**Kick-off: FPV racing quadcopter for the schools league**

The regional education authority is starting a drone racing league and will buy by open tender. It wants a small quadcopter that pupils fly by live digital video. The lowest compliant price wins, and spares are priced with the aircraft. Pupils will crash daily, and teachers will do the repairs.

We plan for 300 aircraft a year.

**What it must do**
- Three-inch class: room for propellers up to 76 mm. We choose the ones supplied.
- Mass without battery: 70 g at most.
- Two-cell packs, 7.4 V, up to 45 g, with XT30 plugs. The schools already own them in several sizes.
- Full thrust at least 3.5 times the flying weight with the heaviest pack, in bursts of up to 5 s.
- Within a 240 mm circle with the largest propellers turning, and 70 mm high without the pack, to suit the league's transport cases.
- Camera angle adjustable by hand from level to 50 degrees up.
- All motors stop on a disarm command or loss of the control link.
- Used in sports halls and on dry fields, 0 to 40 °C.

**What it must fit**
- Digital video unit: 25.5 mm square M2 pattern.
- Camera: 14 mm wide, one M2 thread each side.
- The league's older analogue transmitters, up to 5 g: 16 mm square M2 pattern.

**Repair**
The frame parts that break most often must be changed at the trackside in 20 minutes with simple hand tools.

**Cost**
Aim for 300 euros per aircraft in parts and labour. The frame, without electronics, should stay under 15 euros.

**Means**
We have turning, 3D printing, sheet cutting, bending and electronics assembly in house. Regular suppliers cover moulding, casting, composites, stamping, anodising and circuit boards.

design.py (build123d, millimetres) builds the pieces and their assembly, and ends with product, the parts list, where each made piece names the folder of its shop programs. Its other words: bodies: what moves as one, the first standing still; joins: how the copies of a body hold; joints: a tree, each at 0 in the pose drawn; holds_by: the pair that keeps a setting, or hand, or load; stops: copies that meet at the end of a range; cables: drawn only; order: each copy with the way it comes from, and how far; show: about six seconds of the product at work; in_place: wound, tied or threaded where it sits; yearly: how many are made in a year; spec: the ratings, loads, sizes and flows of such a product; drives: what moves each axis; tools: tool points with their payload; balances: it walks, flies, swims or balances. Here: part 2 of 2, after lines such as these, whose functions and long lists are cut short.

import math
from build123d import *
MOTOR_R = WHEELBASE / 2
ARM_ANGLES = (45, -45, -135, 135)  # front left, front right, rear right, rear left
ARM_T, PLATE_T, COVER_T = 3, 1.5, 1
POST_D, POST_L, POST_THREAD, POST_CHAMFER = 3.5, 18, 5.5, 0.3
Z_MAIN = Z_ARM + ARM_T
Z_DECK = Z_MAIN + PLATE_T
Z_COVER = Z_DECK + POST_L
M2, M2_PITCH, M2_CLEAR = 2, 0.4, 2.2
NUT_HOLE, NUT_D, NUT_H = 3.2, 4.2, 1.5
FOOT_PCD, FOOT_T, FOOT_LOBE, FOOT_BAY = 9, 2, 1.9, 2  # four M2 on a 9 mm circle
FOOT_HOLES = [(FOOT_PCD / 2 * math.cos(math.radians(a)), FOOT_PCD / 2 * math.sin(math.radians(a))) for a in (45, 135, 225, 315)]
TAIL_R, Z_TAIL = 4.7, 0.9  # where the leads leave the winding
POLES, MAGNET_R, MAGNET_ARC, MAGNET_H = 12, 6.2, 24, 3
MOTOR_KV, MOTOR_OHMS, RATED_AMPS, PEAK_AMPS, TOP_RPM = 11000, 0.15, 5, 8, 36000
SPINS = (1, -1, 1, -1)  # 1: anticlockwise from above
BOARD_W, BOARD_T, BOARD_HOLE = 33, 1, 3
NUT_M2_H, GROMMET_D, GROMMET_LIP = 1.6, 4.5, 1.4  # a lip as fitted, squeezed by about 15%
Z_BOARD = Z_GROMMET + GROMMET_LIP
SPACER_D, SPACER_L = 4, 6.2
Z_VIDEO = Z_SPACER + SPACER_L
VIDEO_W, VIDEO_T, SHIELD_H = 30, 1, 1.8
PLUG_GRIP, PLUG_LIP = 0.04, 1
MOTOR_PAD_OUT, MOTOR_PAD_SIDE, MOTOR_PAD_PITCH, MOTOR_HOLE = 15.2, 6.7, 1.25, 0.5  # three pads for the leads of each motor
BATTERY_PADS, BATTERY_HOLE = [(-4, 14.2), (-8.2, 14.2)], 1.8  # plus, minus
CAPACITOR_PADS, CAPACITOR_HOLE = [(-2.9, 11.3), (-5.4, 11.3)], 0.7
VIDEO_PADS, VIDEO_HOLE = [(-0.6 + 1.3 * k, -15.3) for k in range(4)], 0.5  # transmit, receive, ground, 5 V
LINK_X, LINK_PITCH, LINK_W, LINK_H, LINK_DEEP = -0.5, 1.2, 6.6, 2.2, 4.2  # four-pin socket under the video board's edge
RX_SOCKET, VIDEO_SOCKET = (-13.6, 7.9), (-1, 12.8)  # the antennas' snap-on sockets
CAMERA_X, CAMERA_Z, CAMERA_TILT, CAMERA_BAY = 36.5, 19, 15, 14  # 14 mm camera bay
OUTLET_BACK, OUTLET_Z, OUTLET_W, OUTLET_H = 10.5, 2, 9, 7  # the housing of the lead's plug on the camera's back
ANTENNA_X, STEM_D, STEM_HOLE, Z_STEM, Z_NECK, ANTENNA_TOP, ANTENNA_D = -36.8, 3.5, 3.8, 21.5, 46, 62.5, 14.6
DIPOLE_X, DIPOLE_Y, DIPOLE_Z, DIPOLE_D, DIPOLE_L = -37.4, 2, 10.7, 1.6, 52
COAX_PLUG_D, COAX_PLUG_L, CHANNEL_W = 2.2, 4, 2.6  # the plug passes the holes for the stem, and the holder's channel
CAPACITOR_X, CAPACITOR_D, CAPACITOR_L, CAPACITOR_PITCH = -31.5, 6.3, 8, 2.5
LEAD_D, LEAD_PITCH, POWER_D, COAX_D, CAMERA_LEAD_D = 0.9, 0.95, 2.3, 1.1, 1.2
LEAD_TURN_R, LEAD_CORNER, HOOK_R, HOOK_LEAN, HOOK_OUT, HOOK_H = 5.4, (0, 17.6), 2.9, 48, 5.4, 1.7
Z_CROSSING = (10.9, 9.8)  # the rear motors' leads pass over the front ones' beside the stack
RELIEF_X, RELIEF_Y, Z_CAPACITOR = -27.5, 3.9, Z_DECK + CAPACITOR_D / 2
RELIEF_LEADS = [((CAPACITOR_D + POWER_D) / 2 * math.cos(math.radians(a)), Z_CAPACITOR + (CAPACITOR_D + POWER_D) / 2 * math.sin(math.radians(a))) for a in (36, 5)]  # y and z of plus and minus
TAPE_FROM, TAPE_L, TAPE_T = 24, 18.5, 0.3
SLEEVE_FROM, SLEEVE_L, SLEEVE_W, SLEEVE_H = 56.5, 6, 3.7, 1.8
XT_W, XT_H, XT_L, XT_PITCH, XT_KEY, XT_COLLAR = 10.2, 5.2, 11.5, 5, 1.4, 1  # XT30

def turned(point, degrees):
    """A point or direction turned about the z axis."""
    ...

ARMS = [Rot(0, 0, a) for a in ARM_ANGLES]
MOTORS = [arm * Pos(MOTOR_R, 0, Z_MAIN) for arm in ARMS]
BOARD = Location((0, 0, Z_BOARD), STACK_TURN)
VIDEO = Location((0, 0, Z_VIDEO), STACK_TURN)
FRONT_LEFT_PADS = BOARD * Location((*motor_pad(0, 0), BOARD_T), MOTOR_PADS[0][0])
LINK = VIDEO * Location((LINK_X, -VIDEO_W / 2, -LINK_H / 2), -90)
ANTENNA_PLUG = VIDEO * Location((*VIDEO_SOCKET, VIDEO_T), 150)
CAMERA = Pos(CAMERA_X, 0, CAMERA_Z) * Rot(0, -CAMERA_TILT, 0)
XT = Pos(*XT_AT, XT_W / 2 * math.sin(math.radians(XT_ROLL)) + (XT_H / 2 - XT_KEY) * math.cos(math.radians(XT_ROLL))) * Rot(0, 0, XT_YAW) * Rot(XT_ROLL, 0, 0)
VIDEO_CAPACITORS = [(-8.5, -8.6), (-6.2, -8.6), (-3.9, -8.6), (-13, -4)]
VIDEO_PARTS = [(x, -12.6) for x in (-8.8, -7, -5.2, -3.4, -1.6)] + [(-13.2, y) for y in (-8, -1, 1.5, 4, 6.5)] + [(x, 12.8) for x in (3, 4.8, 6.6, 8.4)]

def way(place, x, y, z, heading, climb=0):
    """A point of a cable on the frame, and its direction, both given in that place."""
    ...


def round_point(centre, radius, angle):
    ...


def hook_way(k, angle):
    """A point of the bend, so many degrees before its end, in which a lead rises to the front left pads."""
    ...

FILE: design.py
def motor_lead(motor, k):
    """Along the arm, close round the side of the stack, and on to the further pads of that side; k counts outward. It is laid out for the rear left motor and mirrored."""
    arm, frame, low = ARMS[3], Location(), Z_MAIN + LEAD_D / 2 + 0.05
    across, front = -k * LEAD_PITCH, motor < 2
    turn, turn_r = turned((TAPE_FROM, -LEAD_TURN_R), ARM_ANGLES[3]), LEAD_TURN_R - k * LEAD_PITCH
    corner_r, high = LEAD_TURN_R + k * LEAD_PITCH, Z_CROSSING[front]
    through = [way(arm, MOTOR_R - TAIL_R - 0.3, across, Z_MAIN + Z_TAIL, 180), way(arm, SLEEVE_FROM - 0.5, across, Z_MAIN + Z_TAIL, 180),
               way(arm, SLEEVE_FROM - 7, across, low, 180), way(arm, TAPE_FROM, across, low, 180),
               way(frame, *round_point(turn, turn_r, 290), low + 0.1 * turn_r**2, 20, 10),
               way(frame, *round_point(LEAD_CORNER, corner_r, 125), high, 35), way(frame, *round_point(LEAD_CORNER, corner_r, 90), high, 0),
               way(frame, 3, LEAD_CORNER[1] + corner_r, high, 0), *[hook_way(k, angle) for angle in (120, 60, 0)],
               way(FRONT_LEFT_PADS, 0, k * MOTOR_PAD_PITCH, LEAD_D / 2, 180)]
    flip = (-1 if front else 1, 1 if motor in (0, 3) else -1, 1)
    return {"d": LEAD_D, "finish": "black rubber", "through": [[body, *([a * b for a, b in zip(v, flip)] for v in (point, direction))] for body, point, direction in through]}


def ways(*points):
    return [way(Location(), *point) for point in points]


def battery_lead(pole, finish):
    """From its pad, through the tie, over the dipole and round the tail to the plug; pole 0 is plus, which lies uppermost."""
    before = ((-17.9, 5.4, 16.5, 207, 4), (-21.1, 4.5, 13.5, 186, -25))[pole]
    after = (((-41.2, 4.7, 14.6, 190, -25), (-45.4, 1.8, 11.2, 243, -37)), ((-41.2, 7.4, 11.6, 172, -27), (-45.7, 6.2, 8.1, 222, -41)))[pole]
    into_plug = ((-8, -28), (0, 0))[pole]
    return {"d": POWER_D, "finish": finish, "through": [way(BOARD, *BATTERY_PADS[pole], BOARD_T + POWER_D / 2, *((138, 39), (126, 11))[pole]),
                                                        *ways(before, (RELIEF_X, *RELIEF_LEADS[pole], 180), *after), way(XT, 0, (0.5 - pole) * XT_PITCH, 0, *into_plug)]}


def plug_sleeve(pole):
    """Heat-shrink over the solder cup and the end of a battery lead."""
    return {"d": POWER_D + 0.2, "finish": "black rubber", "through": battery_lead(pole, "black rubber")["through"][-2:]}


def capacitor_lead(pole):
    """Sleeved, since it passes over the board's parts."""
    start = (CAPACITOR_X + CAPACITOR_L, (0.5 - pole) * CAPACITOR_PITCH, Z_CAPACITOR, (22, 30)[pole], 35)
    middle = ((-15.9, 4.1, 17.1, 21, 6), (-18.5, 2.4, 16.5, 14, 15))[pole]
    return {"d": 0.8, "finish": "black rubber", "through": [*ways(start, middle), way(BOARD, *CAPACITOR_PADS[pole], BOARD_T, (-22, -35)[pole], -45)]}


def video_lead(k, finish):
    """A loop over the front right edge, from the flight board up to the plug; its slack lets the plug be drawn."""
    x, y = VIDEO_PADS[k]
    across, rise = (k - 1.5) * LINK_PITCH, Z_VIDEO - Z_BOARD - LINK_H / 2
    return {"d": 0.8, "finish": finish, "through": [way(BOARD, x, y, BOARD_T + 0.4, -90), way(BOARD, x, y - 1.5, BOARD_T + 0.4, -90), way(BOARD, (x + LINK_X + across) / 2, y - 4.6, (rise + BOARD_T + 0.4) / 2, 180, 72),
                                                    way(LINK, PLUG_LIP + 0.8, across, 0, 180), way(LINK, PLUG_LIP, across, 0, 180)]}


def copies(piece, first, count=1):
    return [f"{piece}-{k}" for k in range(first, first + count)]


def of_motor(piece, motor, each=1):
    return copies(piece, motor * each + 1, each)


def thread(male, top, bottom):
    return {"male": male, "d": M2, "pitch": M2_PITCH, "from": top, "to": bottom}


def screw(length):
    return {"bought": f"button head socket screw M2 x {length}, 10.9, with thread lock patch", "material": "steel", "finish": "blackened steel", "threads": [thread(True, [0, 0, 0], [0, 0, -length])]}


def tilt_limit(edge, plate):
    """The camera's turn from where it is drawn until an edge of its plug housing, so far above the optical axis, meets the plate at that height."""
    return round(math.degrees(math.atan2(edge, OUTLET_BACK) - math.asin((plate - CAMERA_Z) / math.hypot(edge, OUTLET_BACK))) - CAMERA_TILT, 1)


# The camera swings freely between its ears until its back meets the cover or the main plate: from 15 degrees below level to 62 above
TILT_DOWN, TILT_UP = tilt_limit(OUTLET_Z + OUTLET_H / 2, Z_COVER), tilt_limit(OUTLET_Z - OUTLET_H / 2, Z_DECK)
ROTOR_NAMES = ("front left rotor", "front right rotor", "rear right rotor", "rear left rotor")
PROPELLERS = ("Propeller CCW-1", "Propeller CW-1", "Propeller CCW-2", "Propeller CW-2")
CAMERA_UNIT = ["Camera-1", "Camera lens-1", *copies("Camera boss", 1, 2)]
VIDEO_UNIT = ["Video board-1", "Video shield-1", "Video heat spreader-1", "Video socket-1", *copies("Video capacitor", 1, len(VIDEO_CAPACITORS)), *copies("Video chip part", 1, len(VIDEO_PARTS))]
ABOVE, BELOW = [0, 0, 1], [0, 0, -1]
FRAME = {"material": "phenolic laminate", "finish": "#2c2e31 plastic"}
MOTOR_METAL = {"material": "aluminium 7075-T6", "finish": "black anodised aluminium"}
MOTOR_NAME = "brushless motor 1202.5, 11,000 rpm/V, 8 A peak, with insulated stator and balanced bell"
VIDEO_NAME, CAMERA_NAME, PLUG_NAME = "digital video transmitter 5.8 GHz, 3.1 to 5 V, 32 GB", "14 mm digital camera, 2.1 mm lens", "battery plug XT30, 15 A, 30 A peak"
# 11,000 rpm/V gives 0.87 mN m/A. At the output limit the propeller turns at 36,000 rpm for 1.05 N of thrust, and takes 7.5 of the 8 A; with 100 g it hovers at 17,000 rpm and 2.1 A
TORQUE_PER_AMP, ROTOR_SPEED = round(60 / (2 * math.pi * MOTOR_KV), 5), TOP_RPM * 6


def motor_joins(m):
    return [[PROPELLERS[m], f"Shaft-{m + 1}", "press"], [f"Tape-{m + 1}", f"Arm pair-{m // 2 + 1}", "glue"]]


def rotor_pieces(m):
    return [*(f"{piece}-{m + 1}" for piece in ("Shaft", "Bell cap", "Flux ring", "Shaft washer", "Shaft clip")), *of_motor("Bearing inner", m, 2), *of_motor("Magnet", m, POLES)]


def step(put, way_in=None, travel=20):
    return {"put": [put] if isinstance(put, str) else put, **({"from": list(way_in), "travel": travel} if way_in else {})}


def motor_steps(m):
    fixed = [*(f"{piece}-{m + 1}" for piece in ("Motor base", "Stator", "Winding")), *of_motor("Bearing outer", m, 2)]
    return [step(fixed + rotor_pieces(m), ABOVE), step(of_motor("Short screw", m, 4), BELOW), {"put": of_motor("Lead sleeve", m), "in_place": "threaded"}]


def facing(place):
    """The x axis of a place."""
    return place.x_axis.direction


product = {
    "name": "3-inch digital FPV racing quadcopter",
    "yearly": 300,
    "pieces": {
        "Arm pair": {"folder": "arm_pair", **FRAME},
        "Main plate": {"folder": "main_plate", **FRAME},
        "Bottom plate": {"folder": "bottom_plate", **FRAME},
        "Cover": {"folder": "cover", "material": "phenolic laminate", "finish": "#d0202e plastic"},
        "Bridge": {"folder": "bridge", **FRAME},
        "Post": {"folder": "post", "material": "aluminium 6061-T6", "finish": "black anodised aluminium", "threads": [thread(False, [0, 0, 0], [0, 0, POST_THREAD]), thread(False, [0, 0, POST_L], [0, 0, POST_L - POST_THREAD])]},
        "Battery pad": {"folder": "battery_pad", "material": "foam", "finish": "black foam"},
        "Camera mount left": {"folder": "camera_mount_left", "material": "PA12", "finish": "#8c1018 plastic"},
        "Camera mount right": {"folder": "camera_mount_right", "material": "PA12", "finish": "#8c1018 plastic"},
        "Antenna holder": {"folder": "antenna_holder", "material": "PA12", "finish": "black plastic"},
        "Flight board": {"folder": "flight_board", "material": "FR4", "finish": "black plastic"},
        "Spacer": {"folder": "spacer", "material": "acetal (POM)", "finish": "black plastic", "threads": [thread(False, [0, 0, 0], [0, 0, SPACER_L])]},
        "Motor base": {"bought": MOTOR_NAME, **MOTOR_METAL, "grams": 0.37, "threads": [thread(False, [x, y, 0], [x, y, FOOT_T]) for x, y in FOOT_HOLES]},
        "Stator": {"bought": MOTOR_NAME, "material": "steel", "finish": "#3f6b4a paint", "grams": 0.9},
        "Winding": {"bought": MOTOR_NAME, "material": "copper", "finish": "copper", "grams": 0.55},
        "Bearing outer": {"bought": MOTOR_NAME, "material": "steel", "finish": "steel", "grams": 0.11},
        "Bearing inner": {"bought": MOTOR_NAME, "material": "steel", "finish": "steel", "grams": 0.04},
        "Shaft": {"bought": MOTOR_NAME, "material": "stainless steel 420", "finish": "stainless steel", "grams": 0.22},
        "Bell cap": {"bought": MOTOR_NAME, **MOTOR_METAL, "inside": "#c8323c anodised aluminium", "grams": 0.49},
        "Flux ring": {"bought": MOTOR_NAME, "material": "steel", "finish": "blackened steel", "grams": 0.89},
        "Magnet": {"bought": MOTOR_NAME, "material": "neodymium", "finish": "nickel", "grams": 0.06},
        "Shaft washer": {"bought": MOTOR_NAME, "material": "brass", "finish": "brass", "grams": 0.007},
        "Shaft clip": {"bought": MOTOR_NAME, "material": "spring steel", "finish": "blackened steel", "grams": 0.01},
        "Propeller CCW": {"bought": "three-blade propeller 2.5 x 1.2 inch, anticlockwise, for a 1.5 mm shaft", "material": "PC", "finish": "clear", "grams": 0.7},
        "Propeller CW": {"bought": "three-blade propeller 2.5 x 1.2 inch, clockwise, for a 1.5 mm shaft", "material": "PC", "finish": "clear", "grams": 0.7},
        "Lead sleeve": {"bought": "heat-shrink sleeve 3 mm", "material": "rubber", "finish": "#5a5a5a rubber"},
        "Holder band": {"bought": "cloth tape, slit to 2 mm", "material": "fabric", "finish": "#77756f fabric", "grams": 0.02},
        "Tape": {"bought": "acetate cloth tape 19 mm", "material": "fabric", "finish": "#2b2b2b fabric", "grams": 0.08},
        "Strap": {"bought": "rubber strap 11.5 x 85, with stud and slot", "material": "rubber", "finish": "#2a2a2a rubber"},
        "Grommet": {"bought": "M2 damping grommet for a 3 mm hole", "material": "silicone", "finish": "black rubber"},
        "Capacitor": {"bought": "polymer capacitor 220 uF 16 V, 6.3 x 8", "material": "aluminium", "finish": "black plastic", "grams": 0.45},
        "Battery plug": {"bought": PLUG_NAME, "material": "PA6", "finish": "#e8bc20 plastic", "grams": 0.4},
        "Battery pin": {"bought": PLUG_NAME, "material": "brass", "finish": "gold", "grams": 0.25},
        "Video board": {"bought": VIDEO_NAME, "material": "FR4", "finish": "#30322e plastic", "grams": 3.3},
        "Video shield": {"bought": VIDEO_NAME, "material": "nickel silver", "finish": "nickel", "grams": 0.6},
        "Video heat spreader": {"bought": VIDEO_NAME, "material": "aluminium", "finish": "black anodised aluminium", "grams": 1.1},
        "Video socket": {"bought": VIDEO_NAME, "material": "PA6", "finish": "#f0ead8 plastic", "grams": 0.05},
        "Video plug": {"bought": "keyed plug, 4 pins, 1.2 mm, 2 A", "material": "PA6", "finish": "#f0ead8 plastic", "grams": 0.04},
        "Antenna plug": {"bought": "snap-on coaxial plug, crimped on the video antenna's lead", "material": "brass", "finish": "gold", "grams": 0.04},
        "Video capacitor": {"bought": VIDEO_NAME, "material": "ceramic", "finish": "#b8a080 plastic", "grams": 0.015},
        "Video chip part": {"bought": VIDEO_NAME, "material": "ceramic", "finish": "tin", "grams": 0.003},
        "Camera": {"bought": CAMERA_NAME, "material": "PC", "finish": "black plastic", "grams": 1.6},
        "Camera lens": {"bought": CAMERA_NAME, "material": "glass", "finish": "#10141c paint", "grams": 0.004},
        "Camera boss": {"bought": CAMERA_NAME, "material": "steel", "finish": "steel", "grams": 0.07, "threads": [thread(False, [0, 0, 0], [0, 0, -2.8])]},
        "Video antenna": {"bought": "5.8 GHz circularly polarised antenna with snap-on coaxial lead", "material": "ABS", "finish": "black plastic", "grams": 1.9},
        "Receiver antenna": {"bought": "2.4 GHz sleeved dipole with snap-on coaxial lead", "material": "PVC", "finish": "white plastic", "grams": 0.3},
        "Cable tie": {"bought": "cable tie 2.5 x 100, nylon", "material": "PA6", "finish": "black plastic"},
        "Lead tie": {"bought": "cable tie 2.5 x 100, nylon", "material": "PA6", "finish": "black plastic"},
        "Short screw": screw(5), "Camera screw": screw(4), "Post screw": screw(6), "Arm screw": screw(8), "Stack screw": screw(16),
        "Nut": {"bought": "ISO4032 M2", "finish": "blackened steel"},
        "Top nut": {"bought": "self-gripping nylon nut M2", "material": "PA6", "finish": "black plastic", "threads": [thread(False, [0, 0, 0], [0, 0, NUT_M2_H])]},
        "Press nut": {"bought": "knurled press nut M2", "material": "steel", "finish": "stainless steel", "threads": [thread(False, [0, 0, NUT_H], [0, 0, 0.2 - PLATE_T])]},
    },
    "bodies": {
        "frame": ["Main plate-1"],
        **{name: [*rotor_pieces(m), PROPELLERS[m]] for m, name in enumerate(ROTOR_NAMES)},
        "camera": [*CAMERA_UNIT, *copies("Camera screw", 1, 2)],
    },
    "joins": [
        *[join for m in range(4) for join in motor_joins(m)],
        *[[nut, "Main plate-1", "press"] for nut in copies("Press nut", 1, 4)],
        *[[pad, "Bottom plate-1", "glue"] for pad in copies("Battery pad", 1, 2)],
        ["Video plug-1", "Video socket-1", "press"], ["Antenna plug-1", "Video board-1", "press"],  # both are held by friction detents
        ["Lead tie-1", "Main plate-1", "tie"], ["Lead tie-1", "Capacitor-1", "tie"],
        ["Camera lens-1", "Camera-1", "glue"], ["Receiver antenna-1", "Antenna holder-1", "glue"], ["Cable tie-1", "Antenna holder-1", "tie"], ["Holder band-1", "Antenna holder-1", "glue"],
        ["Video antenna-1", "Antenna holder-1", "press"],  # the tie draws the split head shut on the stem
    ],
    "joints": [
        *[{"name": name, "type": "hinge", "on": "frame", "moves": name, "at": tuple(MOTORS[m].position), "axis": [0, 0, SPINS[m]]} for m, name in enumerate(ROTOR_NAMES)],
        {"name": "camera tilt", "type": "hinge", "on": "frame", "moves": "camera", "at": [CAMERA_X, 0, CAMERA_Z], "axis": [0, -1, 0], "range": [TILT_DOWN, TILT_UP],
         "holds_by": ["Camera mount left-1", "Camera boss-1"]},
    ],
    "stops": [{"joint": "camera tilt", "at": end, "between": ["Camera-1", plate]} for end, plate in ((TILT_DOWN, "Cover-1"), (TILT_UP, "Main plate-1"))],
    "drives": [{"joint": name, "by": [f"Winding-{m + 1}", f"Flux ring-{m + 1}"], "rated": RATED_AMPS * TORQUE_PER_AMP, "peak": PEAK_AMPS * TORQUE_PER_AMP, "speed": ROTOR_SPEED, "brake": False}
               for m, name in enumerate(ROTOR_NAMES)],
    "tools": [{"on": "Bottom plate-1", "at": [0, 0, 0], "payload_kg": 0.045}],  # the largest battery, 850 mAh, which is not fitted
    "balances": True,
    # Rails: battery, 7.4 V (8.4 full), about 4 A in the hover and 22 A at full throttle, through the XT30 plug and two 18 AWG leads to the flight board, its capacitor and the bootstrap gate drivers (5 to 18 V);
    #   5 V, 2 A, from the board's step-down converter, for the video board (which feeds the camera); 3.3 V, 0.5 A, from 5 V, for processors, sensors and receiver.
    # Each motor: its own three-phase bridge on the flight board, by three soldered leads; the idle phase gives the rotor's place, so there is no encoder, and braking is electrical.
    #   The controller scales its output limit to the measured pack voltage, 64% at 7 V, so that full throttle is 4.5 V and 8 A at a motor, and the speed controller cuts off a stalled one. The six N-channel transistors of a bridge then lose 0.5 W in all.
    #   The leads carry 2.1 A in the hover and 8 A for seconds; the contacts of 1.25 mm motor plugs are listed for 1 A.
    # Inertial sensor, barometer, current sensor and receiver lie on the flight board; the dipole reaches it by a coaxial lead. A diode array guards its USB socket against static.
    # Video board: 5 V, ground and two serial wires from the flight board, by a keyed plug; camera by a coaxial bundle; antenna by a coaxial lead.
    # Stopping: a disarm command or loss of the link turns all bridges off; pulling the XT30 plug isolates. There is no switch and no fuse; the board watches the pack's voltage and current.
    "cables": [
        *[motor_lead(m, k) for m in range(4) for k in (-1, 0, 1)],
        battery_lead(0, "#d8341c rubber"), battery_lead(1, "black rubber"), plug_sleeve(0), plug_sleeve(1), capacitor_lead(0), capacitor_lead(1),
        *[video_lead(k, finish) for k, finish in enumerate(("white rubber", "#c8c8c8 rubber", "black rubber", "#d8341c rubber"))],
        {"d": COAX_D, "finish": "black rubber", "through": [*ways((ANTENNA_X, 0, Z_STEM, 0, -89.9), (-32.6, 0, 16.5, 0, -10), (-21, 4.1, 20.8, 22, 5)),
                                                            way(ANTENNA_PLUG, COAX_PLUG_L - COAX_PLUG_D / 2, 0, 1, 180)]},
        {"d": COAX_D, "finish": "#505050 rubber", "through": [*ways((DIPOLE_X + DIPOLE_D / 2, -DIPOLE_Y, DIPOLE_Z, 0), (-34.4, -2.3, DIPOLE_Z, -14), (-26.1, -5.9, 13.2, -13, 21), (-20.6, -6.3, 14.9, 2, 7)),
                                                              way(BOARD, *RX_SOCKET, BOARD_T + 1.4, -25)]},
        # The camera's lead hangs in a bow under the cover, with slack for the whole tilt
        {"d": CAMERA_LEAD_D, "finish": "black rubber", "through": [["camera", tuple((CAMERA * Pos(-OUTLET_BACK, 0, OUTLET_Z + OUTLET_H / 2 - CAMERA_LEAD_D)).position), tuple(-facing(CAMERA))],
                                                                   *ways((19.4, -9.1, 13.4, 265, 20), (16.4, -11.4, 19.5, 136, 43)), way(VIDEO, 5.5, -13.7, VIDEO_T + 0.7, 80)]},
    ],
    "order": [
        step("Main plate-1"), step(copies("Press nut", 1, 4), ABOVE), step(copies("Stack screw", 1, 4), BELOW), step(copies("Nut", 1, 4), ABOVE),
        step(copies("Post", 1, 3), ABOVE), step(copies("Post screw", 1, 3), BELOW),
        {"group": "bottom", "steps": [step("Bottom plate-1"), {"put": ["Strap-1"], "in_place": "threaded"}]},
        step(copies("Arm pair", 1, 2), BELOW), step("@bottom", BELOW), step(copies("Arm screw", 1, 4), BELOW), step(copies("Battery pad", 1, 2), BELOW),
        *[one for m in range(4) for one in motor_steps(m)],
        {"group": "flight board", "steps": [step("Flight board-1"), step(copies("Grommet", 1, 4), ABOVE)]},
        step("@flight board", ABOVE), step("Capacitor-1", ABOVE), step(["Battery plug-1", *copies("Battery pin", 1, 2)], ABOVE), {"put": ["Lead tie-1"], "in_place": "tied"},
        {"put": copies("Tape", 1, 4), "in_place": "wound"},
        {"group": "holder", "steps": [step("Antenna holder-1"), step("Receiver antenna-1", BELOW)]}, step("@holder", ABOVE, 25),
        step(copies("Spacer", 1, 4), ABOVE), step(VIDEO_UNIT, ABOVE), step(copies("Top nut", 1, 4), ABOVE), step("Video plug-1", facing(LINK), 5),
        {"group": "camera", "steps": [step(CAMERA_UNIT), step("Camera mount left-1", (0, 1, 0)), step("Camera mount right-1", (0, -1, 0)), step("Camera screw-1", (0, 1, 0)), step("Camera screw-2", (0, -1, 0))]},
        step("@camera", ABOVE, 25),
        step("Cover-1", ABOVE), step("Bridge-1", ABOVE), step(copies("Post screw", 4, 3), ABOVE),
        # The antenna goes in plug first, through both plates and out of the holder's channel; its socket lies open beside the cover
        step("Video antenna-1", ABOVE), step("Antenna plug-1", ABOVE), {"put": ["Holder band-1"], "in_place": "wound"}, {"put": ["Cable tie-1"], "in_place": "tied"},
        step(list(PROPELLERS), ABOVE),
    ],
    "show": [
        {"move": {"camera tilt": -CAMERA_TILT}, "seconds": 0.6},
        {"move": {"camera tilt": TILT_UP}, "seconds": 0.9},
        {"move": {name: 360 for name in ROTOR_NAMES}, "seconds": 1, "steady": True},
        {"move": {name: 2160 for name in ROTOR_NAMES}, "seconds": 2, "steady": True},
        {"move": {name: 3240 + 360 * spin for name, spin in zip(ROTOR_NAMES, SPINS)}, "seconds": 1.2, "steady": True},
        {"move": {"camera tilt": 0}, "seconds": 0.5},
    ],
    "spec": {"grams": 62, "volts": 7.4, "mates": [["Flight board-1", "holes 25.5"], ["Cover-1", "holes 16"]]},
}
